**Kick-off: pedestal rockbreaker boom system**

Quarry customers lose hours when an oversize block bridges the primary crusher. Crushing-plant integrators want a fixed hydraulic boom with a hammer, standing on a pedestal beside the crusher, with its own electric power unit. Each integrator fits it to one customer's site and does the civil work there. Some will hang on the customer's own hammer, up to 1,200 kg. We plan 40 systems a year.

**Work**
- Rock can lie anywhere round the pedestal. The chisel must stand upright on rock at floor level out to 6 m from the pedestal's axis, rake out to 8 m, and reach 4.5 m below the floor.
- Our own hammer: 1,500 J a blow, 400 blows a minute, running up to half of each hour.
- The chisel is pressed down with 20 kN. Raked blocks load it sideways with up to 10 kN.
- A quarter turn takes no more than 10 s.

**Site**
- Outdoors, in stone dust and rain, two shifts a day.
- 400 V three-phase supply, enough for a 37 kW drive.
- The pedestal may cover 2.1 m square of ground.
- The power unit, without hoses and cables, has a bay 1.0 m wide, 2.0 m long and 1.9 m high.
- The site crane lifts 5 t.

**Operation**
- The operator works from wherever he can see the rock.
- An emergency stop to ISO 13850 must leave the boom held where it is.
- A hammer must come off without draining the boom's oil.

**Cost and shop**
- Build cost: EUR 70,000 without the civil work.
- We are plate fabricators with a machine shop. We have no foundry, and this volume pays for no patterns or dies. Welding hours are our bottleneck.

## Design

**What the rock asks of each joint**

The worst weight is a 1,200 kg hammer with everything stretched out. I take our own hammer at 860 kg and put another 350 kg at the chisel's tip. Besides weight there are 20 kN of thrust and 10 kN from the side. The lift cylinders can also load the base with all they give at their relief, and that sizes the foundation.

**All the way round the pedestal**

A post swung by two cylinders is cheaper, but the cylinders lose their lever towards dead centre, so it covers about half a turn. Rock lies all round, so a slewing ring carries the turret. Its teeth are on the inside, under a closed deck, away from the dust.

One drive turns it: an 80 cm³ motor, a 52:1 gearbox and an 11-tooth pinion in 42 teeth. At 190 bar that is 242 N·m × 52 × 42/11 = 48 kN·m before losses, about 42 after. A speed of 15°/s needs 40 L/min. Oil and signals pass through a rotary union with a slip ring on the axis.

**A boom bent over the rim**

The boom is 4,420 mm between pins, the arm 2,400 mm. A straight boom loses at the bottom of its travel, 34° below level. With the lift pin on the chord, the cylinders' lever there is 0.21 m, and two 100 mm cylinders at 190 bar (298 kN) give 63 kN·m against a need of about 110. Bending the boom up puts the pin 770 mm above the chord. The lever becomes 0.51 m and the torque 151 kN·m.

The box is 290 mm wide and about 640 mm deep at the bend, with 12 mm sides and 10 mm top and bottom. The elbow's fork has 25 mm doublers that run out on the closed box, because side loads work hardest there.

**Arm and tilt at the ends of their travel**

The arm cylinder, 130/75, has least to spare with the arm fully out. It pulls 168 kN on a 0.313 m lever: 53 kN·m. The need is (860 × 3.3 + 350 × 4.9 + 450 × 1.1) × 9.81 = 50 kN·m. A 100/65 cylinder tilts the hammer through two rockers and a link. Fully curled it gives 18 kN·m against 16. The linkage gives 140° of tilt, which a cylinder straight onto the bracket would not.

**Cut plate, bored after welding**

Cast knuckles would save seams, but we have no foundry and the cost aim leaves nothing for patterns. Structure is therefore mostly S355 plate, cut by laser, plasma or flame, with turned bosses set in holes cut 0.3 mm over size and line-bored after welding. The shapes follow from this: flat sides, top and bottom strips bent only about lines square to their length, and box sections closed last so that the torch reaches the baffles.

Pins are 60 and 70 mm, of 42CrMo4, induction-hardened and ground. The moving linkage, elbow and foot run in bronze bushes with grease grooves and dust lips. At the boom's foot, 361 kN at relief on two bushes is about 37 MPa. A side force is worse: 10 kN, up to 4.9 m from the elbow, loads the elbow's two bushes as a couple 0.17 m apart, 287 kN each or about 59 MPa. Their wear is to be tested.

**A base that stands on nuts**

At 230 bar and their longest lever, the lift cylinders give 361 kN × 0.66 m = 238 kN·m. A plinth 1.9 m square and 870 mm high weighs 7.5 t and resists only 70 kN·m by its weight. It must be tied to the crusher's foundation by starter bars, sized for 360 kN·m. At 7.5 t it is also too heavy for the crane as a precast block, so it is cast in place round a cage of anchors.

Twenty-four M24 anchors on a 760 mm circle see up to 4 × 238/(24 × 0.76) = 52 kN each. The base levels on their nuts. A 60 mm flange and a 30 mm drum wall need no gussets, which saves welding hours.

**A hammer from sawn bar**

Three blocks of quenched and tempered 42CrMo4 are clamped by four M30 tie rods. A one-piece forging would need dies. Nitrogen, at a mean of about 28 bar on the piston's 98 mm tail, pushes with 21 kN over 74 mm: 1.56 kJ. Oil on the larger upper face adds to this, and losses take some away. I expect 1,650 J at 490 blows a minute.

Piston and spool are of 16MnCr5, carburised and ground. The body sits between NBR buffers and acetal pads in a welded case. Twelve M20 bolts join the case to its bracket, and two pins join the bracket to the arm's nose and the link. A customer's own hammer can use either joint.

**Oil, signals and the stop**

A load-sensing valve bank on the turret serves five functions, so only four oil ways cross the slew axis. Along the boom and arm, oil runs mainly in clamped steel pipes, with hose loops past the joints. The hammer's lines end in stop valves on the arm.

Control is by radio and by sight, without encoders. The emergency stop drops the motor's contactor and the solenoids' supply. Spools centre, counterbalance valves hold the cylinders, and the slew brake sets as the pump runs down.

**A power unit in a two-metre bay**

100 L/min at 190 bar is 32 kW of oil, about 36 kW at the shaft, which fills the 37 kW allowed. Laid flat, motor and pump are 1.08 m long; with a 0.5 m tank, posts and cabinet the unit passes 2 m. The motor therefore stands upright over its pump. The frame is sawn square tube, mostly 60 mm, the tank and cabinet cut and folded sheet.

Inside the hammer's circle the chisel would have to pass over the unit, and anyone at its cabinet could be struck. Its near side therefore stands 10.6 m from the pedestal's axis, which leaves 1.6 m to stand at it beyond the 9.0 m reach. Hoses and control cable drop through a shaft in the plinth into a drained trench, 0.26 m wide and 0.22 m deep, and come up 9.6 m out. Nine steel plates, 25 mm thick and 60 kg each, cover it. They lie flush in a rebate, since the chisel can sweep the floor as the boom slews and would catch whatever stands on it. Its 20 kN bends them to about 50 MPa, but they are not made to be hammered on. Trench and covers are the builder's, as part of the civil work; the model shows the hoses' way below the floor, but not these. Only the bends between drum and shaft, 0.9 m up on the plinth, lie open. The chisel can strike them when it is drawn in to the pedestal, so a steel hood must be bolted over them before the first machine is built; the model doesn't have it yet.

These hoses are 12 m long. With warm oil each loses about 4.3 bar at 100 L/min. At the arm's full speed 44 L/min go out and 65 come back, which loses 1.1 bar, and 1.6 bar on 1.5 times the area: 3.5 of 190 bar, or 2% of the arm's pull.

Hammering takes 100 L/min at a mean of 130 bar, and 9 bar more for these hoses: 23 kW of oil or about 27 kW at the shaft. The blows carry off 13 kW. The other 14 kW heat the oil, so half of each hour averages 7 kW, against a 10 kW cooler.

Slewing ring, drive, union, cylinders, valve bank, motor, pump and switchgear are bought.

**Assembly and service**

Base and turret are welded and stress-relieved, and only then are the ring's seats faced. On site the order is anchors, hose trench and plinth, turntable, boom, lift cylinders, arm, hammer, linkage, hoses, trench covers. Hand holes in the drum and case reach the pipe unions, the retainers and the gas valve. Wear pads are shimmed and can lose 6 mm.

**Check against the brief**

- *Reach:* met. Upright chisel at floor level 6.7 m (6 asked), stretched 9.0 m (8), 5.4 m below the floor (4.5).
- *All round:* the slew meets it, ±180°, but rock can also lie on the trench covers. These must be made to bear the blows, or the buyer asked whether that strip can be kept clear; this is open. The power unit and whoever stands at it are outside the 9.0 m reach, and its hoses cross the circle under the floor. Their bends on the plinth still need a hood.
- *1,200 kg hammer:* to be tested. By calculation every joint lifts it, but the arm has only 6% in hand. The hoses to the power unit take 2 of these, and friction and the other lines come on top. These must be summed before release; if they take more than the 4% left, the arm needs a cylinder of larger bore.
- *20 kN thrust:* met. At 6.7 m it needs 135 kN·m; the cylinders pull 97 and the hammer's weight adds 56. The elbow needs 50 kN·m, and its cylinder pushes with 62.
- *10 kN side force:* missed at full reach. The slew gives way over its reliefs at 54 kN·m without losses, and I estimate 61 with them. That holds 10 kN to about 6 m, to be tested, but only 7.6 kN at 8 m. Giving way protects the gearbox. A stronger slew drive must go in before the first machine is built, set to give way at no less than the 80 kN·m that 10 kN asks at 8 m; with losses its gearbox then bears 80 × 61/54 × 11/42 = 24 kN·m, where the present one is rated for 18. It adds cost, and its place in the deck, the ring's teeth and the boom's fork and elbow, which it can load harder at short reach, must be checked. The model doesn't have this change yet: it still shows the present slew drive.
- *Quarter turn:* met, 6 s plus under 1.3 s for starting and stopping, even if all 4.3 t hung at 6.8 m (0.26 rad/s × 199 t·m² / 42 kN·m); 10 s are allowed.
- *Blow energy and rate, dust and rain, emergency stop, radio range:* to be tested.
- *Hammering half of each hour:* to be tested; the heat balance leaves 3 kW of cooling for the boom's own moves, but omits the losses in valve bank, union and boom lines. Every 10 bar of these adds about 1 kW to the hour's average, so they must be added before the cooler is settled.
- *Supply:* met, 37 kW at 400 V.
- *Ground:* met, 1.9 m square of 2.1.
- *Bay:* met, 0.86 × 1.64 × 1.63 m in 1.0 × 2.0 × 1.9 m.
- *Crane:* met; the machine with its hammer is estimated at 3.9 t, and the crane lifts 5 t.
- *Hammer change:* met, by the stop valves.
- *Build cost:* not costed. Cut plate and sawn hammer blocks serve it, but parts and welding hours, with the stronger slew drive, have yet to be priced for 40 a year.

The most stressed seams are at the boom's fork, an estimated 146 MPa under the side force, and at the arm's heel lugs, 161 MPa at relief. Both need strain gauges on the first machine. Their fatigue life at two shifts a day isn't shown: it must be worked out from the expected load cycles before that machine is built, and the fork plates or lugs thickened if it falls short.

design.py (build123d, millimetres) builds the pieces and their assembly, and ends with product, the parts list, where each made piece names the folder of its shop programs. Its other words: bodies: what moves as one, the first standing still; joins: how the copies of a body hold; joints: a tree, each at 0 in the pose drawn; stops: copies that meet at the end of a range; loops: pins that close a linkage; couples: gears, screws, belts and cables; cables: drawn only; order: each copy with the way it comes from, and how far; show: about six seconds of the product at work; stands: false if it is held, hung or bolted down; mounted: what a wall, door or bench holds; yearly: how many are made in a year; spec: the ratings, loads, sizes and flows of such a product; drives: what moves each axis; tools: tool points with their payload. Part 1 of 6:

FILE: design.py
"""Pedestal rockbreaker boom system: slewing turntable, bent boom, arm, tilt linkage, boxed hammer and power unit."""
import math

from build123d import *


# ================================================================ sizes
# Points in the boom's plane are (reach, height); reach runs along -y. An outline is a chain of circles (x, y, r),
# anticlockwise, joined by their tangents: r > 0 is a round corner, r < 0 a hollow, r = 0 a sharp corner.
WELD_GAP, BOSS_PLAY = 0.1, 0.3  # at curved seams; on the diameter of a boss in its cut hole, which the welder dresses to fit
CLEARANCE = {3: 3.4, 4: 4.5, 5: 5.5, 6: 6.6, 8: 9, 10: 11, 12: 13, 16: 17.5, 20: 22, 24: 26, 30: 32}
PITCH = {3: 0.5, 4: 0.7, 5: 0.8, 6: 1, 8: 1.25, 10: 1.5, 12: 1.75, 16: 2, 20: 2.5, 24: 3}
HEXAGON = {6: (10, 4, 5.2), 8: (13, 5.3, 6.8), 10: (16, 6.4, 8.4), 12: (18, 7.5, 10.8), 16: (24, 10, 14.8), 20: (30, 12.5, 18), 24: (36, 15, 21.5), 30: (46, 18.7, 25.6)}  # flats, head, nut
LOCK_NUT_H = {6: 7, 12: 14.4, 16: 19.6, 20: 24}
CAP_HEAD = {3: (5.5, 2.5), 4: (7, 3), 5: (8.5, 4), 6: (10, 5), 8: (13, 6), 10: (16, 8), 12: (18, 10), 16: (24, 14)}  # head, key

FOOT = (-10, 1895)
BOOM_L, BOOM_ANGLE = 4420, 41
ARM_L, ARM_ANGLE = 2400, -75.5
LIFT_BASE, LIFT_X = (450, 1420), 230
LIFT_PIN, ARM_CYLINDER_BASE = (1805, 770), (2545, 970)  # on the boom
HEEL, TILT_BASE, ROCKER_PIVOT = (-545, 190), (410, 525), (2060, 20)  # on the arm
ROCKER_L, LINK_L, BRACKET_CENTRES = 520, 410, 380

# Plinth and base
PLINTH_W, PLINTH_H = 1900, 870
ANCHOR, ANCHORS, ANCHOR_CIRCLE = 24, 24, 760
ANCHOR_L, ANCHOR_SET, ANCHOR_RING_Z = 800, 670, 230  # the anchors are cast in as a cage, with a second plate on nuts at their feet
# The hoses to the power unit drop through a shaft in the plinth, and cross the hammer's circle below the floor, in the builder's covered trench
HOSE_Y, HOSE_SHAFT, HOSE_DEPTH = -105, (800, 120, 240), 170  # the shaft's x, length and width; the hoses' depth in the trench
FOUNDATION_D, FOUNDATION_BORE, FOUNDATION_T = 900, 680, 20
# The drum is bevelled from both sides and welded through to both flanges, with fillets of 8. Flange and wall are thick enough to stand on the nuts without gussets: the weld's toe
# sees 40 MPa for each 100 kN m, so that setting the hammer at 6 m (48 MPa) stays under its fatigue limit. Bevels and beads are left off
BASE_D, BASE_BORE, BASE_T = 860, 400, 60
DRUM_D, DRUM_H, DRUM_T = 630, 195, 30
# Inspection window, and the hand hole to the union's pipes: direction, angle, sill, height, corner radius
DRUM_WINDOW = (-57, 14, 75, 65, 12)
HAND_HOLE, DRUM_COVER_T, DRUM_COVER_LAP = (70, 32, 45, 100, 40), 3, (6, 12)  # its cover laps by degrees, and above and below
# Direction and thread. The bulkheads stand between the anchors, and so low that a socket and its wrench go onto the ring bolts above them
BULKHEADS, BULKHEAD_Z = {"load sense": (-37.5, 20), "pressure": (-22.5, 36), "control": (-7.5, 20), "return": (7.5, 36), "drain": (22.5, 20)}, 75
BULKHEAD_SIZES = {36: (2, 75, 46, 85, 19), 20: (1.5, 75, 27, 65, 8)}  # ISO 8434-1 25S and 12S, by thread: pitch, thread length, flats, length to the ferrule's end, bore
CUTTING_RINGS = {36: (25, 12, 46, 24, 14), 20: (12, 7.5, 24, 17.5, 9)}  # their pipe and how deep it enters; the nut's flats, height and thread
STUD_ENDS = {36: (33, 2, 18, 41, 23), 20: (18, 1.5, 12, 24, 17)}  # ISO 9974 ends of their stud couplings: thread, pitch, length, flats; from the port's face to the pipe
TOP_D, TOP_BORE, TOP_T, SPIGOT_D, REGISTER = 774, 520, 35, 650, 3  # both seats of the slewing ring are faced so deep after welding
DRAIN_D, DRAIN_CIRCLE = 6.6, 540
# The union's stem hangs free; a forked arm on a peg keeps it from turning, so that its pipes carry no torque
TORQUE_ARM, TORQUE_ARM_AT, TORQUE_ARM_SCREWS = (45, 30, 10), (172.5, 15), 60  # radii of hub and fork, thickness; direction and height; centres
TORQUE_PEG, TORQUE_PEG_R, TORQUE_PEG_PLAY = (22, 40), 220, 0.4
BASE_Z = PLINTH_H + FOUNDATION_T + HEXAGON[ANCHOR][2]
DRUM_Z = BASE_Z + BASE_T
TOP_Z = DRUM_Z + DRUM_H
RING_Z = TOP_Z + TOP_T - REGISTER

# Slewing ring, drive and rotary union
RING_D, RACE_D, RING_H, RING_STEP, BALL_D = 910, 790, 90, 10, 30
RING_BOLT, RING_BOLTS, INNER_CIRCLE, OUTER_CIRCLE, RING_THREAD = 20, 30, 712, 868, 40  # the inner ring is tapped at its top, which lets the bolts stretch
RING_WASHER = (37, 21, 3)  # ISO 7089, 300 HV; it lies 22.5 mm from the drum, clear of the weld
OUTER_FIRST, RING_NIPPLE, RING_FEED = 6, -96, 216  # directions: the first outer bolt, so that none lies under a plate; the grease nipple; the grease line
MODULE, RING_TEETH, PINION_TEETH, SHIFT, BACKLASH = 14, 42, 11, 0.5, 0.4
DRIVE_Y = MODULE * (RING_TEETH - PINION_TEETH) / 2
DRIVE_SPIGOT, DRIVE_FLANGE, DRIVE_CIRCLE, DRIVE_SCREWS, DRIVE_SHAFT, GEARBOX_H, BRAKE_H = 200, (280, 20), 245, 10, 90, 240, 70
GEARBOX_D, MESH_GREASE = 210, (80, 55)  # a grease way in its wall opens over the teeth in mesh: its radius, and the height of its port
BRAKE_D, SLEW_MOTOR, SLEW_VALVE, SLEW_VALVE_X = 195, (140, 75, 130, 200), (60, 80, 70), 100  # the motor's square flange and its height, its barrel and whole height
SLEW_MOTOR_SCREW, SLEW_MOTOR_CIRCLE, SLEW_MOTOR_THREAD = (12, 160), 160, 20  # four screws draw motor and brake onto the gearbox
UNION_D, UNION_STEM, UNION_COLLAR, UNION_FLANGE, UNION_BOLTS, UNION_H, UNION_DOWN, SLIP_RING = 110, 80, (92, 12), (150, 104, 15), (124, 76), 195, 75, (70, 45)
# One level to each way. Side of its elbow, height and width of its gallery over the deck; direction and height of its port in the drum
UNION_WAYS = {"drain": (-1, 70, 10, 22.5, 190), "load sense": (1, 93, 10, -37.5, 190), "return": (-1, 122, 24, 97.5, BULKHEAD_Z), "pressure": (1, 158, 24, -112.5, BULKHEAD_Z)}
UNION_BORES = {36: (18, 20, 136), 20: (8, 26, 150)}  # by the bulkhead's thread: a way's bore, its distance from the stem's axis, and the reach of its elbow
UNION_GALLERY, ELBOW_TAIL, STEM_PORT_R = 6, 55, 46
MANIFOLD, MANIFOLD_Y, MANIFOLD_FEET, MANIFOLD_PORT_Z = (170, 60, 70), -170, 90, {-1: 25, 1: 50}  # shares the lift section's oil between both cylinders

# Turret
DECK_D, DECK_T, DECK_EAR, EAR_R = RING_D, 35, (480, -130, 200), 20  # ear: half width, front and rear edge
DECK_Z = RING_Z + RING_STEP + RING_H - REGISTER
DECK_TOP = DECK_Z + DECK_T
SKIRT_T, SKIRT_H = 4, 78
CHEEK_X, CHEEK_T, LUG_T, LUG_R = 165, 30, 25, 70
CHEEK = [(-360, DECK_TOP, 0), (360, DECK_TOP, 0), (*LIFT_BASE, LUG_R), (370, 1555, -60), (*FOOT, 110), (-250, 1870, 130)]
CHEEK_HOLE, RATING_PLATE, RATING_PLATE_AT = (-265, 1945, 30), (45, 60, 1), (-335, 1820)  # the hole takes a shackle
LIFT_LUG = [(-60, DECK_TOP, 0), (325, DECK_TOP, 0), (*LIFT_BASE, LUG_R), (240, LIFT_BASE[1], LUG_R), (-60, DECK_TOP + 20, 0)]
GUSSET_T, TURRET_GUSSET, TURRET_GUSSET_Y = 15, (235, 520, 35), 170  # foot, height, top
CROSS_PLATE, CROSS_PLATE_AT = (240, 15), (68, 1520)  # height, thickness; y and lower edge
GROMMET, GROMMET_AT = (20, 12), (-110, 180)  # hole, cable; in the cross plate
SHELF, SHELF_AT, SHELF_NOTCH = (445, 15), (290, 1735), 290  # length, thickness; front edge and underside; the way out for the slew drive
VALVE_Y, VALVE_FEET, VALVE_SECTIONS, VALVE_PITCH = 620, (290, 130), 5, 46
VALVE_END, VALVE_END_X, SHELF_SLOT = (45, 100, 115), 137.5, (110, 90)  # the bank's end plates; the cut-outs in the shelf's edges under their ports
GAUGE, GAUGE_AT, GAUGE_THREAD = (63, 70), (30, 75), (12, 1.5, 10)
FILTER_AT, FILTER_FEET, FILTER_H = (400, 95), 90, 315
GREASE_PUMP, GREASE_PUMP_AT, GREASE_PUMP_FEET = (60, 100, 195), (-345, -90), 130
HOSE_WINDOW, HOSE_WINDOW_Y = (160, 90), 460  # in the shelf

# Pin joints. By pin: boss, its length, bush tube, bush, its length, bush flange
JOINT = {60: (90, 70, 110, 72, 60, 90), 70: (110, 90, 130, 85, 75, 105)}
PIN_PLAY, PIN_PROUD, END_PLAY, BUSH_GRIP = 0.15, 3, 1, 0.09  # a bush closes by 0.07 as it is pressed in
BUSH_FLANGE, LIP, GREASE_GROOVE = 6, (8, 3), (26, 8, 1.5)  # dust lip and grease groove
FEED_GROOVE, FEED_HOLE, LINK_SEAL_W = 1, 4, 5  # a small bush also takes grease from outside; the seal in a link boss's inner mouth
CROSS_BOLT, CROSS_BOLT_AT, CROSS_BOLT_L = 12, 17, (110, 130, 150)
GREASE_WAY, GREASE_OFFSET, NIPPLE = 9, 17, (10, 1)
NIPPLE_HEAD, NIPPLE_H, NIPPLE_CAP, GREASE_ELBOW = 6.5, 10.5, (12, 4, 12), (14, 10, 20)  # cap: diameter, grip, height; elbow: flats, height and reach of its spout
TUBE_L, FOOT_TUBE_L, EYE_W, LIFT_EYE_W, COLLAR_L = 240, 310, 60, 70, 35
FORK = TUBE_L / 2 + BUSH_FLANGE + END_PLAY  # inner faces of the bosses round a bushed tube
FOOT_FORK = FOOT_TUBE_L / 2 + BUSH_FLANGE + END_PLAY
EYE_FORK = EYE_W / 2 + END_PLAY
LIFT_TUBE_L = 2 * (LIFT_X - LIFT_EYE_W / 2 - END_PLAY)
LIFT_SEAT_L, LIFT_RELIEF_D, LIFT_RAMP = 100, 72, 4  # the pin bears in a seat at each end of the lift tube, and runs free between them
COLLAR_X = LIFT_X + LIFT_EYE_W / 2 + END_PLAY
BOSS_PROUD = 9  # a boss stands so far out of its lug's inner face

# Boom, about its foot, x toward the elbow
BOOM_W, BOOM_SIDE_T, PLATE_T, INSET = 290, 12, 10, 10  # plate thicknesses
BOOM_FOOT, BOOM_CHIN, BOOM_BELLY, BOOM_NOSE, BOOM_BACK = (0, 0, 110), (175, -110, 60), (1890, -605, -1100), (BOOM_L, 0, 110), (1720, 570, 550)
BOOM = [BOOM_FOOT, BOOM_CHIN, BOOM_BELLY, BOOM_NOSE, BOOM_BACK]
BOOM_FORK, BOOM_SEAM = 300, 100  # depth of the fork at the nose; the butt seam behind the foot
# Top and bottom plate run out along the fork in two horns each, so that their seams end clear of its root
FORK_HORNS, HORN_TIP, HORN_ARC = {"top": (100, 120), "bottom": (180, 100)}, 15, 110  # by plate: length, and radius of the round between them; width at the tip; that round's angle
BOOM_INNER = BOOM_W - 2 * BOOM_SIDE_T
FORK_PLATE_T, FORK_PLATE_L, FORK_PLATE_TAPER = 25, 900, (60, 300)  # it runs out on the closed box: radii of its taper at the tip and about the pin
LIFT_PAD, DOUBLER_PLAY = (280, 10), 0.4
BAFFLE_T, END_PLATE_T, BAFFLE_VENT, BAFFLE_SNIPE = 8, 20, 60, 20
BOOM_PLUG, BOOM_DRAIN_AT = (16, 1.5, 12), 40  # two plugs seal the box once it is welded and oiled inside: the end plate's vent, and the drain behind the foot's round
BOOM_NAME_PLATE, NAME_PLATE_T = [(2265, 695, 180), (2735, 370, 10), (2840, 680, 10)], 4
# Half of the boom and distance along its back; one baffle stands under each end of the cylinder's lugs
BOOM_BAFFLES = {"foot": (0, 700), "lower": (0, 1450), "lug": (1, 345), "upper": (1, 670), "nose": (1, 2395)}

# Arm, about the elbow, x toward the nose
ARM_W, ARM_SIDE_T = 210, 10
ARM_ELBOW, ARM_NOSE, ARM_BACK, ARM_PEAK = (0, 0, 100), (ARM_L, 0, 76), (-20, 0, 500), (-410, 275, 50)
ARM = [ARM_ELBOW, ARM_NOSE, ARM_BACK, ARM_PEAK]
ARM_INNER, ARM_SEAM = ARM_W - 2 * ARM_SIDE_T, 400
ARM_BAFFLES = {"lug": 70, "upper": 385, "lower": 1300}  # along the back; the first two carry the tilt cylinder's lugs
HEEL_BAFFLE_AT = -255  # square to the arm, under both ends of the heel's lugs; it keeps its corners, and is welded through to the back
GREASE_BLOCK, GREASE_BLOCK_AT = (30, 20, 20), (40, 20)  # end of the heel's grease line: along the back, and to the right
NOSE_PLATE_T, NOSE_PLATE_FROM = 6, 1950
HEEL_LUG = [(*HEEL, LUG_R), (-230, 90, 0), (-250, 420, 0), (-330, 385, 40)]
TILT_LUG = [(70, 460, 0), (480, 380, 0), (*TILT_BASE, LUG_R), (60, 482, 0)]
ARM_CYLINDER_LUG = [(2230, 920, 0), (2550, 740, 0), (*ARM_CYLINDER_BASE, LUG_R), (2200, 975, 0)]

# Linkage
ROCKER_R, ROCKER_WAIST = 62, 84
LINK_BAR, LINK_X, LINK_WEB_T, LINK_WINDOW, LINK_RIB_W = (84, 25), 75, 12, (190, 80), 64

# Cylinders: bore, tube, rod, closed length, stroke, pin to gland, rod pin, rod eye's width
LIFT_CYLINDER = (100, 118, 70, 1455, 965, 1310, 70, LIFT_EYE_W)
ARM_CYLINDER = (130, 150, 75, 1600, 885, 1300, 60, EYE_W)  # its stroke ends before the chisel can be curled into the boom
TILT_CYLINDER = (100, 118, 65, 1415, 740, 1170, 60, EYE_W)  # its stroke ends where the hammer is fully curled
CYLINDER_CAP, CYLINDER_FLOOR, PISTON_L, GLAND_L = 85, 115, 70, 150  # piston and floor
PORT_BLOCK, PORT_BLOCK_AT = (90, 60, 64), 400  # on a barrel, from its base pin
PORT_ELBOW_X = 55  # the arm cylinder's hoses come to two elbows beside its port block
LIFT_VALVE, LIFT_VALVE_IN, FERRULE, FERRULE_PITCH = (70, 50, 90), 135, (26, 80), 48  # a lift cylinder's counterbalance valve stands so far inboard of it

# Pipes
HAMMER_PIPE, TILT_PIPE, PIPE_BEND = (25, 3), (16, 2), 75
PIPE_BRACKET, PIPE_BRACKET_X = (120, 40, 12), 170  # length, width, thickness; its middle
CLAMP_H, CLAMP_W, CLAMP_SLIT, TWIN_SEATS, TWIN_SCREWS, SINGLE_SCREWS = 28, 30, 1, (-27, 23), 100, 44
PIPE_FROM, PIPE_SHORT, PIPE_HOOK = 720, 190, 130  # from the foot; short of the elbow; the leg that faces the hose
UNION_NUT, PIPE_STAGGER = {25: 46, 16: 30}, 70  # flats of ISO 8434-1 25S and 16S; the tilt pipes end so much further out, which leaves room for a spanner
BOOM_CLAMPS = [(0, 910), (1, 920), (1, 1600), (1, 2460)]  # besides the one at the bend
# The arm cylinder's two pipes run up the middle of the boom's back, and turn up toward its ports
PIPE_SADDLE, SADDLE_CLAMPS, MIDDLE_PIPE_X, MIDDLE_PIPE_END = (120, 40, 20), [(0, 910), (0, 1600), (1, 30)], 25, (110, 25, 100)  # end: along the back, angle, length
# Short runs between fixed ports are of steel pipe. In the drum each makes a loop or a step, which gives as the stem floats
PILOT_PIPE, SHORT_BEND, PILOT_BEND, DRUM_LOOP, DRUM_STEP = (12, 1.5), 50, 30, (150, 180), 185
ARM_PIPE, ARM_CLAMPS, PIPE_BLOCK = [(818, 187), (840, 315), (1330, 230), (1500, 110)], [(1, 270), (2, 140)], (64, 30, 20)

# Hammer, about the chisel's axis; heights from the nose pin, +y to the rear
FLANGE, FLANGE_T, FLANGE_Z = (460, 490), 25, -190
FLANGE_BOLT = 20
FLANGE_HOLES = [(x, y) for x in (-195, -65, 65, 195) for y in (-210, -70, 70, 210) if abs(x) == 195 or abs(y) == 210]
EAR_X, RIB, RIB_Y, BRACKET_GUSSET = FORK + BOSS_PROUD, (60, 15), 140, (55, 95, 10)
CASE_W, CASE_D, CASE_T, CASE_R, CASE_FOOT_Z = 260, 330, 15, 40, -1560
WING = (235, 470, 620)  # rear edge; heights of its slope above the foot plate
FOOT_PLATE, FOOT_PLATE_BORE = (320, 390, 30), 145
SHOE_T, SHOE_H = 10, 135
CASE_GUSSET_W, CASE_GUSSETS, LONG_GUSSET = 48, (200, (-110, 0)), (560, 155)  # height and y
CASE_Z = CASE_FOOT_Z + FOOT_PLATE[2]
CASE_H = FLANGE_Z - FLANGE_T - CASE_Z
RETAINER_Z, RETAINER_X, STOP_PIN_Y, ACCESS_D, GAS_ACCESS = -1355, 50, 84, 40, (115, 50)
CASE_SLOT, CASE_SLOT_AT, CASE_NAME_PLATE, CASE_NAME_PLATE_AT = (135, 30), (120, -655), (220, 90), (25, -795)
BODY_SINK = 4  # the top buffers press the body so far into the base buffer; both are drawn free
ACCESS_Z = RETAINER_Z - BODY_SINK
CHISEL_D, CHISEL_TIP_Z, CHISEL_TAPER = 100, -2470, (160, 80)
# Percussion body
TOP_BUFFER_T, TOP_BUFFERS = 20, 3  # the flange bolts squeeze these 60 mm to 54
BODY, BUFFER_T, TIE_ROD, TIE_PITCH, TIE_AT, TIE_THREAD = (200, 220), 25, 30, 2, (72, 78), 50
FRONT_H, CYLINDER_H, BACK_H, BODY_SPIGOT, SPIGOT_LEAD = 445, 550, 270, (130, 10), 1.5
VALVE_SEAT_Y = BODY[1] / 2 + 1.5  # the milled face for the valve stands proud of both heads
FRONT_Z = CASE_Z + BUFFER_T
CYLINDER_Z = FRONT_Z + FRONT_H
BACK_Z = CYLINDER_Z + CYLINDER_H
TIE_L = 900
LOWER_BUSH, LOWER_BUSH_PROUD, BUSH_MOUTH, UPPER_BUSH, THRUST_RING = (135, 130), 20, 5, (130, 170), (84, 20)
TOOL_PLAY, CHISEL_SHANK_L, CHISEL_EDGE, NOTCH_R = 0.4, 400, 3, 15.5
STRIKE_Z, CHISEL_FLOAT, RETAINER, STOP_PIN, LOCK_PIN_Z, TOOL_GREASE_Z = -1160, 50, (28, 151.6), 16, -1435, -1325
RETAINER_FLAT = 36  # oval bars, 28 x 64: together they bear 3.3 MN, and the chisel brings 2 MN when it breaks through
CHISEL_L = STRIKE_Z - CHISEL_FLOAT - CHISEL_TIP_Z  # it hangs on its retainers until the rock pushes it home
PISTON = [(80, 70), (100, 320), (112, 400), (100, 440), (112, 500), (98, 740)]  # diameters, and where each ends
PISTON_LEAD, OIL_GROOVES, OIL_GROOVE_DEPTH = (3, 10), (350, 370, 460, 480), 1  # the cones that open the seals' lips; grooves in the collars
PISTON_STROKE, PISTON_IDLE, PISTON_PLAY, GALLERY_D = 90, 45, 0.06, 128
# Without a chisel under it, the lower collar runs 40 mm into a ground cushion whose gap narrows from 99 to 28 mm2. That takes the blow at 450 to 600 bar and lands the piston
# at about 1 m/s; the waist then joins the pilot way to the supply before the spool has turned, and the hammer stands. The supply line peaks at 210 bar.
COLLAR_BORE_FROM, CUSHION_D = STRIKE_Z - PISTON_IDLE + PISTON[1][1] - CYLINDER_Z, (112.1, 112.5)  # at its floor and its mouth
GALLERIES = {"supply": (240, 50, 0, 28), "pilot": (298, 14, 30, 12), "return": (333, 16, -30, 12), "top": (455, 70, 0, 28)}  # height, width; port's x and d
PILOT_THROTTLE = (4, 45)  # the return gallery's port narrows to this diameter at this depth, which slows the spool
SEAL_HOLDER, SEAL_HOLDER_IN, GAS_ROOM = (140, 80), 60, (130, 210)
LARGE_EYE, SMALL_EYE, EYE_HOLES = (20, 32), (12, 22), [(-86, 0), (86, 0)]  # threads for eye bolts DIN 580: the back head's lifts the whole body, the others one piece
# Oil that leaks along either end of the piston is drained to the return before it reaches a seal
LOWER_SEALS = {"wiper": (112, 7, 70), "rod": (120, 12, 84), "buffer": (115, 6, 103)}  # diameter, width, height
LEAK_GROOVE, LEAK_PORT_Z, LEAK_PORT_D, LEAK_WAY_Y = (112, 12, 123), (222, 517), 12, 85  # diameter, width, height; the ports to the valve's return way
LEAK_PLUG, VENT_PLUG = (20, 1.5, 10), (12, 1.5, 10)
UPPER_SEAL, UPPER_SEAL_Z, HOLDER_LEAK_GROOVE, HOLDER_LEAK_HOLES = (113, 10), (40, 58), (106, 8), (4, 6)  # holes: count, diameter
SEAL_SQUEEZE, LIP_SQUEEZE = 2.6, 0.6  # on the diameter
HOLDER_O_RING, HOLDER_GROOVE, HOLDER_GROOVE_Z = (132, 5), (132, 7), (8, 42, 67)
O_RING_LEAD, HOLDER_RELIEF_W = (1.5, 4), 14  # the ramp that takes an O-ring into a bore, and past the leak port
GAS_VALVE, GAS_VALVE_Z, AIR_VALVE_Z = (20, 1.5), 100, 400  # the air valve lets the room under the piston draw clean air
PAD, PAD_Z, PAD_SCREWS, PAD_PLAY = (150, 90), (FRONT_Z + 55, BACK_Z + 205), 70, 0.5
PAD_SEAT, PAD_SINK, PAD_LEAD, SEAM_RELIEF = (90.5, 6), 7, 5, (30, 4)  # a pad lies in a groove, and may wear 6 mm; the end pads bridge the case's seam
SHIM_T, SHIMS = 1, 2  # the welded case is measured, and each pad gets none to four shims: that takes up 4 mm either way
SIDE_PAD_T, END_PAD_T = [(case - body) / 2 - CASE_T - PAD_PLAY + PAD_SEAT[1] - SHIMS * SHIM_T for case, body in zip((CASE_W, CASE_D), BODY)]
CORNER_R, UNDERCUT = 1.2, (3, 4)  # inside corners of hardened pieces; the grinding wheel's run-out, on the diameter and wide
BORE_UNDERCUT = (0.8, 3, 0.8)  # the same in a bore, and its radius
# Control valve, about the spool's axis
# The supply lifts the piston against 20 bar of nitrogen (17 as filled cold), and holds the spool up, whose waist then drains the piston's top. After 71 mm the piston
# opens the pilot way; oil on the spool's collar sends it down, and the supply runs through the hollow spool onto the piston's top. The piston turns at 74 mm, and the gas,
# which has stored the work at 38 bar, throws it down. 5 mm before the blow its waist drains the pilot way again. 100 L/min give 490 blows a minute of 1,650 J;
# the lift ends at 160 bar, with peaks of 185, and the mean is 130.
VALVE_BODY, VALVE_BODY_Z, VALVE_SCREWS = (130, 100, 375), 200, [(x, z) for x in (-47, 47) for z in (65, 290)]
SPOOL_BORE_FROM, SPOOL_BORE, SPOOL_PLUG = 20, [(40, 160), (45, 306), (50, 348), (54, 352), (56, 375)], (56, 2, 20)
VALVE_GALLERY, VALVE_GALLERIES = (66, 30), {"return": 211, "top": 255}  # diameter, width; heights
SPOOL = [(45, 34), (37, 68), (45, 98), (39, 112), (45, 136), (45 - UNDERCUT[0], 136 + UNDERCUT[1]), (50, 160), (20, 177)]  # diameters, and where each ends
SPOOL_Z, SPOOL_TRAVEL, SPOOL_HOLLOW, SPOOL_HOLES = 166, 12, (30, 112), (6, 12, 105)  # holes: count, diameter, height
OIL_WAY_Y, OIL_WAY_PLUG, PILOT_PORT, VENT_PORT = -35, (16, 1.5, 12), (24, 346), (-25, 311)
HOSE_PORT, HOSE_PORTS, HOSE_WAY = (30, 2, 14), [(10, 130), (-22, 211)], 20  # supply, return
PORT_O_RINGS, O_RING_SEAT = {28: (30, 3), 12: (14, 3)}, 2.3  # by port

# Power unit, about the middle of its front, +y to the rear
UNIT_AT, UNIT_ANGLE = (11025, -445), -6  # beyond the hammer's reach, with room to stand at it
FRAME_W, FRAME_L, BOX, RAFTER, RIDGE, ROOF_ANGLE = 710, 1200, (60, 4), (40, 3), 1530, 31
RAFTER_L, RAFTER_GAP, ROOF, ROOF_FROM, ROOF_T, ROOF_R = 440, 10, (500, 1600), -310, 2, 6
MID_POST_Y, TANK_TOP, MOTOR_RAIL_Z, CABINET_RAILS = 560, 760, 520, (600, 1130)
LIFTING_EYE = (80, 100, 12, 40)  # width, height, thickness, hole
TANK_T, LID_T, COVER = 4, 8, (200, 160, 180, (-170, 90))  # cover, opening, screw circle, place on the lid
TANK_W, TANK_L, TANK_H = FRAME_W - 20, FRAME_L - 2 * BOX[0] - MID_POST_Y - 20, TANK_TOP - LID_T - BOX[0] - TANK_T
TANK_Y = MID_POST_Y + BOX[0] + 10 + TANK_L / 2
LID_PORTS = {"pressure filter": ((-270, -190), 36), "return filter": ((0, 0), 36), "breather": ((-20, 190), 36), "level switch": ((-110, -130), 20)}
# Along the wall, height, thread
WALL_PORTS = {"front": {"suction": (250, 140, 60), "pump drain": (-120, 400, 20)}, "rear": {"sight glass": (0, 560, 20), "boom drain": (120, 480, 20), "drain plug": (-100, 20, 20)}}
SOCKETS = {20: (32, 18, 1.5), 36: (50, 18, 1.5), 60: (75, 22, 2)}  # by thread: outside, length, pitch
RIVET_NUTS, RIVET_HEAD = {6: (9, 13, 14, 6.5), 8: (11, 16, 19, 8)}, 1.5  # by thread: hole, head, shank, thread length
COOLER_AT, COOLER, COOLER_FEET = (220, -30), (130, 380, 400), (170, 240)
COOLER_PORT, RETURN_FILTER_D, COOLER_PIPE_Z = (-85, -165), 120, 73  # the cooler's outlet and the filter's inlet lie level, and square to each other
MOTOR_Y, MOTOR_PLATE_T, MOTOR_FLANGE, MOTOR_CIRCLE, MOTOR_SPIGOT, MOTOR_BOLTS, MOTOR_SHAFT = 310, 15, (450, 20), 400, 350, 8, (60, 140)  # IEC 60072 flange FF400
BELL_H, PUMP_SPIGOT, PUMP_HOLES, PUMP_SHAFT = 230, 127, 181, (32, 55)  # SAE J744 C, two bolts
BELL_FLANGE, BELL_NECK, BELL_FLOOR, PUMP_FLANGE, MOTOR_SPIGOT_L = 20, 340, 25, 20, 5  # the bell housing hangs in the motor plate, and centres motor and pump
MOTOR_PLATE_Z = MOTOR_RAIL_Z + BOX[0]
MOTOR_Z = MOTOR_PLATE_Z + MOTOR_PLATE_T + BELL_FLANGE
CABINET, CABINET_Z, SHEET_T, DOOR_D, DOOR_GAP, RETURN_W, CABINET_SCREWS_X = (730, 290, 730), 535, 2, 15, 1, 30, 260
CONTROL_HOLE = 22.3  # IEC 60947-5-1
LAMPS, SELECTOR = [(-210, 265), (-140, 265), (-70, 265), (-70, 120)], (-140, 195)
RED_BUTTONS, STOP_BUTTON, START_BUTTON = [(-140, 120), (-105, 45)], (-210, 120), (-175, 45)
LOCKS, LOCK_PLATE, LOCK_TONGUE = [(305, z) for z in (-220, 220)], (25, 80, 8), (45, 20, 5)
HINGES, HINGE, HINGE_OUT, DOOR_SWING = (-250, 250), (12, 60, 7, 22), 6.5, 230  # barrel, length, pin, its length; its axis beside the shell
DOOR_SEAL, TONGUE_RAMP = (12, 16, 1, 11), (8, 4)  # width, free height, wall and distance from the door's edge; run and rise
DOOR_PEG, DOOR_PEG_X, DOOR_PEG_PLAY = (12, 25), -300, 2  # under the top sill it keeps the shut door on its hinges
GLANDS, GLAND_Y = {"earth": (-40, 20), "control": (10, 20), "level": (60, 20), "fan": (110, 20), "motor": (185, 40), "mains": (270, 40)}, -70  # x, thread
GLAND_SIZES = {20: (9, 25, 27, 13, 26, 6), 40: (15, 53, 46, 24, 50, 7)}  # thread length, flats, height, bore; the nut's flats and height
ANTENNA, ANTENNA_AT = (20, 60, 22), (-170, -150)  # thread, diameter, height; under the floor
CABINET_VENT, CABINET_VENT_AT = (40, 90, 45), (-145, 100)  # thread, hood, depth; low in the left side
FLOOR_EARTH, DOOR_EARTH, FRAME_EARTH_Z = (-280, -200), (-290, -200), 450
PANEL, PANEL_SPACER = (560, 640, 5), 10
# Switchgear: place on the panel, and width, height, depth
GEAR = {"Main breaker": ((-200, 140), (90, 150, 85)), "Soft starter": ((-60, 150), (145, 220, 170)), "Safety relay": ((85, 190), (45, 100, 115)),
        "Power supply": ((190, 180), (80, 125, 125)), "Radio receiver": ((-170, -90), (160, 120, 60)), "Auxiliary breaker": ((-15, -90), (54, 90, 75)),
        "Terminal strip": ((100, -215), (350, 45, 45))}
BOARD, BOARD_AT, BOARD_HOLES, BOARD_STANDOFF = (180, 100, 1.6), (140, -90), [(x, y) for x in (-84, 0, 84) for y in (-44, 44)], 10
CHANNELS, TERMINAL_Y, BOARD_INLET = [x for x in range(-70, 57, 14) if x], 43.5, (-83.5, -22)  # two to each axis, and one to the hammer


# ================================================================ plane geometry
def polar(length, angle):
    return Vector(length, 0).rotate(Axis.Z, angle)


def heading(a, b):
    return math.degrees(math.atan2((Vector(b) - Vector(a)).Y, (Vector(b) - Vector(a)).X))


def tangent(a, b):
    """The straight from circle a to circle b: its ends and its direction."""
    angle = heading(a[:2], b[:2]) - math.degrees(math.asin((b[2] - a[2]) / math.dist(a[:2], b[:2])))
    return Vector(a[:2]) + polar(a[2], angle - 90), Vector(b[:2]) + polar(b[2], angle - 90), angle


def inset(circles, depth):
    return [(x, y, r - depth) for x, y, r in circles]


def straights(circles, short=(0, 0)):
    """The straights of an open chain, the first and last cut short."""
    runs = [list(tangent(a, b)) for a, b in zip(circles, circles[1:])]
    runs[0][0] += polar(short[0], runs[0][2])
    runs[-1][1] -= polar(short[1], runs[-1][2])
    return runs


def chain(runs, closed=False):
    with BuildLine() as line:
        for k, (start, end, angle) in enumerate(runs):
            Line(start, end)
            following = runs[(k + 1) % len(runs)][0]
            if (closed or k + 1 < len(runs)) and (following - end).length > 1e-6:
                TangentArc(end, following, tangent=polar(1, angle))
    return line.line


def outline(circles, holes=(), less=None):
    """A plate's shape, with round holes (x, y, d), less another outline that it stands on."""
    with BuildSketch() as shape:
        make_face(chain(straights([*circles, circles[0]]), closed=True).edges())
        if less:
            add(outline(less), mode=Mode.SUBTRACT)
        for x, y, d in holes:
            with Locations((x, y)):
                Circle(d / 2, mode=Mode.SUBTRACT)
    return shape.sketch


def strip(circles, thickness, short=(0, 0)):
    """The edge view of a bent plate whose right face follows the chain."""
    outer, inner = straights(circles, short), straights(inset(circles, thickness), short)
    with BuildSketch() as shape:
        with BuildLine():
            add(chain(outer))
            add(chain(inner))
            Line(outer[0][0], inner[0][0])
            Line(outer[-1][1], inner[-1][1])
        make_face()
    return shape.sketch


def on_circle(diameter, count, first=0.0):
    return [tuple(polar(diameter / 2, first + k * 360 / count))[:2] for k in range(count)]


def corners(width, length):
    return [(x * width / 2, y * length / 2) for x in (-1, 1) for y in (-1, 1)]


def crossing(a, angle_a, b, angle_b):
    return a + polar((b - a).cross(polar(1, angle_b)).Z / polar(1, angle_a).cross(polar(1, angle_b)).Z, angle_a)


def span(top, bottom, along, thickness):
    """A baffle between two straights (start, direction), along the first: its place and its height."""
    square = (top[1] + bottom[1]) / 2 - 90
    start = top[0] + polar(along, top[1])
    end = crossing(start, square, *bottom)
    slope = math.tan(math.radians(abs(top[1] - bottom[1]) / 2))
    return Location((start + end) / 2, (0, 0, square)), (end - start).length - thickness * slope - WELD_GAP


def steps_profile(steps, play=0.0, edge=1.0):
    """(r, z) of a stepped shaft from its diameters and their ends, with chamfered ends."""
    points, z = [], 0
    for d, end in steps:
        points += [((d - play) / 2, z), ((d - play) / 2, end)]
        z = end
    (r0, _), (r1, _) = points[0], points[-1]
    return [(0, 0), (r0 - edge, 0), (r0, edge), *points[1:-1], (r1, z - edge), (r1 - edge, z), (0, z)]


def half_section(points, radius=0.0):
    """(r, z) points, anticlockwise; radius rounds the inside corners."""
    with BuildSketch(Plane.XZ) as shape:
        Polygon(*points, align=None)
        if radius:
            hollows = [b for a, b, c in zip(points, points[1:], points[2:]) if (Vector(b) - Vector(a)).cross(Vector(c) - Vector(b)).Z < 0]
            fillet([v for v in shape.vertices() if any(math.dist((v.X, v.Y), corner) < 1e-6 for corner in hollows)], radius)
    return shape.sketch


def drill(d, depth, thread=None):
    """The room of a drilled hole from z = 0 down, with the drill's point; thread: (diameter, depth) at its mouth."""
    mouth = [(thread[0] / 2, 0), (thread[0] / 2, -thread[1]), (d / 2, -thread[1])] if thread else [(d / 2, 0)]
    with BuildPart() as room:
        revolve(half_section([(0, 0), *mouth, (d / 2, -depth), (0, -depth - 0.3 * d)]), Axis.Z)
    return room.part


def tap_drill(d, pitch=None):
    return round(d - (pitch or PITCH[d]) + 0.01, 1)


def tap(d, depth, pitch=None):
    return drill(tap_drill(d, pitch), depth + 3 * (pitch or PITCH[d]), (d, depth))


def facing(origin, outward):
    """A place whose z points outward."""
    return Location(Plane(origin, z_dir=outward))


def teeth(count, tip, root, thick):
    """An involute wheel of 20 degrees with a tooth on +x; thick: added to the tooth on the pitch circle."""
    pitch, pressure = MODULE * count / 2, math.radians(20)
    base, involute = pitch * math.cos(pressure), lambda a: math.tan(a) - a
    half = lambda r: math.degrees((MODULE * (math.pi / 2 + 2 * SHIFT * math.tan(pressure)) + thick) / (2 * pitch) + involute(pressure) - involute(math.acos(min(base / r, 1))))
    low = max(root, base)
    radii = [low + (tip - low) * k / 5 for k in range(6)]
    with BuildSketch() as wheel:
        with BuildLine():
            for at in (k * 360 / count for k in range(count)):
                for side in (-1, 1):
                    Spline(*[polar(r, at + side * half(r)) for r in radii])
                    if root < low:
                        Line(polar(root, at + side * half(low)), polar(low, at + side * half(low)))
                Line(polar(tip, at - half(tip)), polar(tip, at + half(tip)))
                Line(polar(root, at + half(low)), polar(root, at + 360 / count - half(low)))
        make_face()
    return wheel.sketch


UP, DOWN = (Align.CENTER, Align.CENTER, Align.MIN), (Align.CENTER, Align.CENTER, Align.MAX)

# ================================================================ places that follow from the sizes
ELBOW = Vector(FOOT) + polar(BOOM_L, BOOM_ANGLE)
NOSE = ELBOW + polar(ARM_L, ARM_ANGLE)
LINK_PIN = NOSE + Vector(BRACKET_CENTRES, 0)


def on_boom(point):
    return Vector(FOOT) + Vector(point).rotate(Axis.Z, BOOM_ANGLE)


def on_arm(point):
    return ELBOW + Vector(point).rotate(Axis.Z, ARM_ANGLE)


ROCKER_PIN = on_arm(ROCKER_PIVOT)
DIAGONAL = (LINK_PIN - ROCKER_PIN).length
ROCKER_ANGLE = heading(ROCKER_PIN, LINK_PIN) + math.degrees(math.acos((ROCKER_L ** 2 + DIAGONAL ** 2 - LINK_L ** 2) / (2 * ROCKER_L * DIAGONAL)))
KNEE = ROCKER_PIN + polar(ROCKER_L, ROCKER_ANGLE)
LINK_ANGLE = heading(LINK_PIN, KNEE)

# Bent plates: chain, thickness, width, and how much the first and last straights are cut short
FOOT_RUN = (lambda a, b, _: (b - a).length)(*tangent(BOOM_FOOT, BOOM_CHIN))
HEEL_RUN = (lambda a, b, _: (b - a).length)(*tangent(ARM_PEAK, ARM_ELBOW))
BOOM_TOP_PLATE = (inset([BOOM_NOSE, BOOM_BACK, BOOM_FOOT, BOOM_CHIN], INSET), PLATE_T, BOOM_INNER, (BOOM_FORK - FORK_HORNS["top"][0], BOOM_SEAM))
BOOM_BOTTOM_PLATE = (inset([BOOM_FOOT, BOOM_CHIN, BOOM_BELLY, BOOM_NOSE], INSET), PLATE_T, BOOM_INNER, (FOOT_RUN - BOOM_SEAM + WELD_GAP, BOOM_FORK - FORK_HORNS["bottom"][0]))
ARM_BACK_PLATE = (inset([ARM_NOSE, ARM_BACK, ARM_PEAK, ARM_ELBOW], INSET), PLATE_T, ARM_INNER, (0, HEEL_RUN - ARM_SEAM + WELD_GAP))
ARM_BELLY_PLATE = (inset([ARM_PEAK, ARM_ELBOW, ARM_NOSE], INSET), PLATE_T, ARM_INNER, (ARM_SEAM, 0))
SKIRT_ENDS = [(math.sqrt((RING_D / 2 + 6) ** 2 - (abs(y) - SKIRT_T) ** 2), y, 0) for y in DECK_EAR[1:]]
SKIRT = ([SKIRT_ENDS[0], (DECK_EAR[0] - EAR_R, DECK_EAR[1] + EAR_R, EAR_R), (DECK_EAR[0] - EAR_R, DECK_EAR[2] - EAR_R, EAR_R), SKIRT_ENDS[1]], SKIRT_T, SKIRT_H, (0, 0))
CASE_CORNER = (CASE_W / 2 - CASE_R, CASE_R - CASE_D / 2)
CASE_SHELL = ([(WELD_GAP / 2, -CASE_D / 2, 0), (*CASE_CORNER, CASE_R), (CASE_W / 2, WING[0], 0)], CASE_T, CASE_H, (0, 0))
SHOE_OUT = SHOE_T + WELD_GAP
SHOE = ([(WELD_GAP / 2, -CASE_D / 2 - SHOE_OUT, 0), (*CASE_CORNER, CASE_R + SHOE_OUT), (CASE_W / 2 + SHOE_OUT, CASE_D / 2, 0)], SHOE_T, SHOE_H, (0, 0))
TANK_WALL = ([(TANK_T - TANK_W / 2, -TANK_L / 2, 0), (TANK_W / 2 - 3 * TANK_T, 3 * TANK_T - TANK_L / 2, 3 * TANK_T), (TANK_W / 2, TANK_L / 2, 0)], TANK_T, TANK_H, (0, 0))
ROOF_SHEET = ([(*tuple(polar(ROOF[0], -ROOF_ANGLE))[:2], 0), (0, -ROOF_R / math.cos(math.radians(ROOF_ANGLE)), ROOF_R), (*tuple(polar(ROOF[0], 180 + ROOF_ANGLE))[:2], 0)], ROOF_T, ROOF[1], (0, 0))
FOLD = 2 * SHEET_T  # outer radius of the cabinet's bends
CABINET_SHELL = ([(CABINET[0] / 2 - RETURN_W, -CABINET[1], 0), *[(x * (CABINET[0] / 2 - FOLD), y, FOLD) for x, y in ((1, FOLD - CABINET[1]), (1, -FOLD), (-1, -FOLD), (-1, FOLD - CABINET[1]))],
                  (RETURN_W - CABINET[0] / 2, -CABINET[1], 0)], SHEET_T, CABINET[2] - 2 * SHEET_T, (0, 0))


def boom_back(half, out=0.0):
    """Start and direction of the lower (0) or upper (1) straight of the boom's back, toward the nose."""
    _, start, angle = tangent(*inset([(BOOM_BACK, BOOM_FOOT), (BOOM_NOSE, BOOM_BACK)][half], -out))
    return start, angle % 360 - 180


def boom_baffle(name):
    half, along = BOOM_BAFFLES[name]
    start, _, angle = tangent(*inset([(BOOM_CHIN, BOOM_BELLY), (BOOM_BELLY, BOOM_NOSE)][half], INSET + PLATE_T))
    return span(boom_back(half, -INSET - PLATE_T), (start, angle), along, END_PLATE_T if name == "nose" else BAFFLE_T)


def arm_baffle(name):
    _, back, back_angle = tangent(*inset([ARM_NOSE, ARM_BACK], INSET + PLATE_T))
    belly, _, belly_angle = tangent(*inset([ARM_ELBOW, ARM_NOSE], INSET + PLATE_T))
    return span((back, back_angle - 180), (belly, belly_angle), ARM_BAFFLES[name], BAFFLE_T)


def heel_baffle():
    """From the heel's face to the round of the arm's back: its place and its height."""
    back, peak, elbow = inset([ARM_BACK, ARM_PEAK, ARM_ELBOW], INSET + PLATE_T)
    (start, _, angle), x = tangent(peak, elbow), HEEL_BAFFLE_AT - BAFFLE_T / 2
    low, high = crossing(Vector(x, 0), 90, start, angle).Y, back[1] + math.sqrt(back[2] ** 2 - (x - back[0]) ** 2)
    return Location((HEEL_BAFFLE_AT, (low + high) / 2, 0), (0, 0, 90)), high - low - WELD_GAP


BEND_MIDDLE = (boom_back(0)[1] + boom_back(1)[1]) / 2
PIPE_OUT = PIPE_BRACKET[2] + CLAMP_H + CLAMP_SLIT / 2
PIPE_CROWN = Vector(BOOM_BACK[:2]) + polar(BOOM_BACK[2] + PIPE_OUT, BEND_MIDDLE + 90)


def boom_pipe(longer=0):
    return [*[boom_back(0, PIPE_OUT + out)[0] + polar(PIPE_FROM, boom_back(0)[1]) for out in (PIPE_HOOK + longer, 0)], *[crossing(PIPE_CROWN, BEND_MIDDLE, *boom_back(half, PIPE_OUT)) for half in (0, 1)],
            tangent(*inset([BOOM_NOSE, BOOM_BACK], -PIPE_OUT))[0] - polar(PIPE_SHORT - longer, boom_back(1)[1])]


def middle_pipe():
    out, (along, angle, length) = PIPE_SADDLE[2] + CLAMP_H + CLAMP_SLIT / 2 - INSET, MIDDLE_PIPE_END
    (lower, rise), (upper, fall) = boom_back(0, out), boom_back(1, out)
    crown, start, end = Vector(BOOM_BACK[:2]) + polar(BOOM_BACK[2] + out, BEND_MIDDLE + 90), lower + polar(PIPE_FROM, rise), upper + polar(along, fall)
    return [start + polar(PIPE_HOOK, rise + 90), start, crossing(crown, BEND_MIDDLE, lower, rise), crossing(crown, BEND_MIDDLE, upper, fall), end, end + polar(length, fall + angle)]


def drum_pipe(size, *corners):
    """From the stem's port, which faces the first corner, to a bulkhead on +x."""
    start, end = STEM_PORT_R + STUD_ENDS[size][4], DRUM_D / 2 - BULKHEAD_SIZES[size][1] + CUTTING_RINGS[size][1]
    return [(start, corners[0][1]) if corners[0][0] else (0, start), *corners, (end, 0)]


LARGE_BULKHEAD, SMALL_BULKHEAD = BULKHEAD_SIZES
DRUM_MAIN_PIPE = drum_pipe(LARGE_BULKHEAD, (0, DRUM_LOOP[1]), DRUM_LOOP, (DRUM_LOOP[0], 0))
DRUM_PILOT_PIPE = drum_pipe(SMALL_BULKHEAD, (DRUM_STEP, UNION_WAYS["drain"][4] - BULKHEAD_Z), (DRUM_STEP, 0))
COOLER_OUTLET = Vector(COOLER_AT) + Vector(COOLER_PORT)
COOLER_PIPE = [(0, -RETURN_FILTER_D / 2 - STUD_ENDS[LARGE_BULKHEAD][4]), (0, COOLER_OUTLET.Y), (COOLER_OUTLET.X - STUD_ENDS[LARGE_BULKHEAD][4], COOLER_OUTLET.Y)]
BOOM_PIPE, BOOM_TILT_PIPE, BOOM_ARM_PIPE = boom_pipe(), boom_pipe(PIPE_STAGGER), middle_pipe()
FOOT_FLAT, _, FOOT_FLAT_ANGLE = tangent(*inset([BOOM_FOOT, BOOM_CHIN], INSET))
BOOM_DRAIN = (FOOT_FLAT + polar(BOOM_DRAIN_AT, FOOT_FLAT_ANGLE) + Vector(0, 0, BOOM_INNER / 2), polar(1, FOOT_FLAT_ANGLE - 90))
BOOM_STATIONS = [(boom_back(half)[0] + polar(along, boom_back(half)[1]), boom_back(half)[1]) for half, along in BOOM_CLAMPS] + [(PIPE_CROWN - polar(PIPE_OUT, BEND_MIDDLE + 90), BEND_MIDDLE)]
ARM_STATIONS = [(Vector(ARM_PIPE[k]) + polar(along, heading(*ARM_PIPE[k:k + 2])), heading(*ARM_PIPE[k:k + 2])) for k, along in ARM_CLAMPS]
ARM_PIPE_X = ARM_W / 2 + PIPE_BLOCK[2] + CLAMP_H + CLAMP_SLIT / 2
TIE_HOLES = corners(2 * TIE_AT[0], 2 * TIE_AT[1])
BODY_FACES = [Vector(1, 0, 0), Vector(-1, 0, 0), Vector(0, 1, 0), Vector(0, -1, 0)]
ROOF_SLOPE = math.tan(math.radians(ROOF_ANGLE))
ROOF_OVER = ROOF_T + RIVET_HEAD + RAFTER[0] / 2
RAFTER_Z = RIDGE - ROOF_OVER / math.cos(math.radians(ROOF_ANGLE))  # a rafter's axis under the ridge
POST_X = (FRAME_W - BOX[0]) / 2
POST_H = RAFTER_Z - RAFTER[0] / 2 / math.cos(math.radians(ROOF_ANGLE)) - POST_X * ROOF_SLOPE
FRAME_ENDS = (BOX[0] / 2, FRAME_L - BOX[0] / 2)
CROSS_RAIL_L, SIDE_RAIL_L, MOTOR_RAIL_L = FRAME_W - 2 * BOX[0], FRAME_L - 2 * BOX[0], MID_POST_Y - BOX[0]
ROOF_SCREWS = (120, 380)  # along each rafter
CABINET_SCREWS = [(x * CABINET_SCREWS_X, z + BOX[0] / 2 - CABINET_Z - CABINET[2] / 2) for x in (-1, 1) for z in CABINET_RAILS]
GEAR_SCREWS = [(x, z + side * (size[1] / 2 + 7)) for (x, z), size in GEAR.values() for side in (-1, 1)]
CONTROLS = [*LAMPS, SELECTOR, *RED_BUTTONS, STOP_BUTTON, START_BUTTON]


def pad_screws(z):
    """Where the wear pads' screws enter a block's four seats, and each seat's normal."""
    return [(n * (BODY[n.X == 0] / 2 - PAD_SEAT[1]) + Vector(n.Y, n.X, 0) * (side * PAD_SCREWS / 2) + Vector(0, 0, z), n) for n in BODY_FACES for side in (-1, 1)]


def seat(pin, kind=0):
    """The cut hole that takes a boss (kind 0) or a bush tube (kind 2) of that pin."""
    return JOINT[pin][kind] + BOSS_PLAY


# ================================================================ base
def make_foundation_plate():
    with BuildPart() as ring:
        with BuildSketch():
            Circle(FOUNDATION_D / 2)
            Circle(FOUNDATION_BORE / 2, mode=Mode.SUBTRACT)
            with PolarLocations(ANCHOR_CIRCLE / 2, ANCHORS):
                Circle(CLEARANCE[ANCHOR] / 2, mode=Mode.SUBTRACT)
        extrude(amount=FOUNDATION_T)
    return ring.part

def make_base_flange():
    with BuildPart() as flange:
        with BuildSketch():
            Circle(BASE_D / 2)
            Circle(BASE_BORE / 2, mode=Mode.SUBTRACT)
        extrude(amount=BASE_T)
        with PolarLocations(ANCHOR_CIRCLE / 2, ANCHORS):
            Hole(CLEARANCE[ANCHOR] / 2)
    return flange.part


DRUM_SEAM, DRUM_OPEN = 176, 0.2  # the seam's direction, and its root gap in degrees
DRUM_COVER = (HAND_HOLE[0], HAND_HOLE[1] + 2 * DRUM_COVER_LAP[0], HAND_HOLE[2] - DRUM_COVER_LAP[1], HAND_HOLE[3] + 2 * DRUM_COVER_LAP[1])
DRUM_COVER_R = DRUM_D / 2 + WELD_GAP + DRUM_COVER_T
DRUM_COVER_SCREWS = [(HAND_HOLE[0] + side * (HAND_HOLE[1] + DRUM_COVER_LAP[0]) / 2, HAND_HOLE[2] + HAND_HOLE[3] * part) for side in (-1, 1) for part in (0.2, 0.8)]
DRUM_THREADS = [*[(direction, BULKHEAD_Z, d, BULKHEAD_SIZES[d][0]) for direction, d in BULKHEADS.values()], *[(*at, 8, None) for at in DRUM_COVER_SCREWS]]


def radial(direction, z, radius=DRUM_D / 2):
    """A place round the slew axis, with z pointing outward."""
    return facing(polar(radius, direction) + Vector(0, 0, z), polar(1, direction))


def curved_plate(radius, thickness, direction, angle, sill, height, corner=0):
    """A part of a tube's wall, by its outer radius."""
    with BuildPart() as plate:
        with BuildSketch(Plane.XZ.rotated((0, 0, direction - angle / 2))):
            with Locations((radius, sill)):
                Rectangle(thickness, height, align=(Align.MAX, Align.MIN))
        revolve(axis=Axis.Z, revolution_arc=angle)
        if corner:
            fillet(plate.edges().filter_by(lambda e: abs(e.length - thickness) < 1e-3), corner)
    return plate.part


def make_drum():
    with BuildPart() as drum:
        add(curved_plate(DRUM_D / 2, DRUM_T, DRUM_SEAM + 180, 360 - DRUM_OPEN, 0, DRUM_H))
        for opening in (DRUM_WINDOW, HAND_HOLE):
            add(curved_plate(DRUM_D / 2 + 1, DRUM_T + 2, *opening), mode=Mode.SUBTRACT)
        for direction, z, d, _ in DRUM_THREADS:
            with Locations(radial(direction, z)):
                Cylinder(d / 2, 2 * DRUM_T, align=DOWN, mode=Mode.SUBTRACT)
    return drum.part


def make_drum_cover():
    with BuildPart() as cover:
        add(curved_plate(DRUM_COVER_R, DRUM_COVER_T, *DRUM_COVER))
        with Locations([radial(*at) for at in DRUM_COVER_SCREWS]):
            Cylinder(CLEARANCE[8] / 2, 4 * DRUM_COVER_T, mode=Mode.SUBTRACT)
    return cover.part


def make_top_flange():
    with BuildPart() as flange:
        revolve(half_section([(TOP_BORE / 2, 0), (TOP_D / 2, 0), (TOP_D / 2, TOP_T - REGISTER), (SPIGOT_D / 2, TOP_T - REGISTER), (SPIGOT_D / 2, TOP_T), (TOP_BORE / 2, TOP_T)]), Axis.Z)
        with PolarLocations(INNER_CIRCLE / 2, RING_BOLTS):
            Hole(CLEARANCE[RING_BOLT] / 2)
        with PolarLocations(DRAIN_CIRCLE / 2, 4):
            Hole(DRAIN_D / 2)
    return flange.part


def make_torque_arm():
    hub, fork, thickness = TORQUE_ARM
    with BuildPart() as arm:
        with BuildSketch():
            add(outline([(0, 0, hub), (TORQUE_PEG_R, 0, fork)], [(x, y, CLEARANCE[10]) for x, y in on_circle(TORQUE_ARM_SCREWS, 2)]))
            with Locations((TORQUE_PEG_R + fork / 2, 0)):
                SlotCenterToCenter(1.5 * fork, TORQUE_PEG[0] + TORQUE_PEG_PLAY, mode=Mode.SUBTRACT)
        extrude(amount=thickness)
    return arm.part


# ================================================================ turret
OUTER_BOLTS = on_circle(OUTER_CIRCLE, RING_BOLTS, OUTER_FIRST)
DECK_FEET = [*corners(*UNION_BOLTS), *[(FILTER_AT[0] + side * FILTER_FEET / 2, FILTER_AT[1]) for side in (-1, 1)],
             *[(GREASE_PUMP_AT[0], GREASE_PUMP_AT[1] + side * GREASE_PUMP_FEET / 2) for side in (-1, 1)], *[(0, MANIFOLD_Y + side * MANIFOLD_FEET / 2) for side in (-1, 1)]]
DECK_THREADS = [(OUTER_BOLTS, RING_BOLT), ([(x, y + DRIVE_Y) for x, y in on_circle(DRIVE_CIRCLE, DRIVE_SCREWS)], 16), (DECK_FEET, 10)]
DECK_SEAT = (RACE_D - 0.4, RING_D + 2)  # the spigot that centres the deck in the outer ring, and the seat's rim
DECK_BORES = [(0, 0, UNION_D + 0.3), (0, DRIVE_Y, DRIVE_SPIGOT + 0.1)]
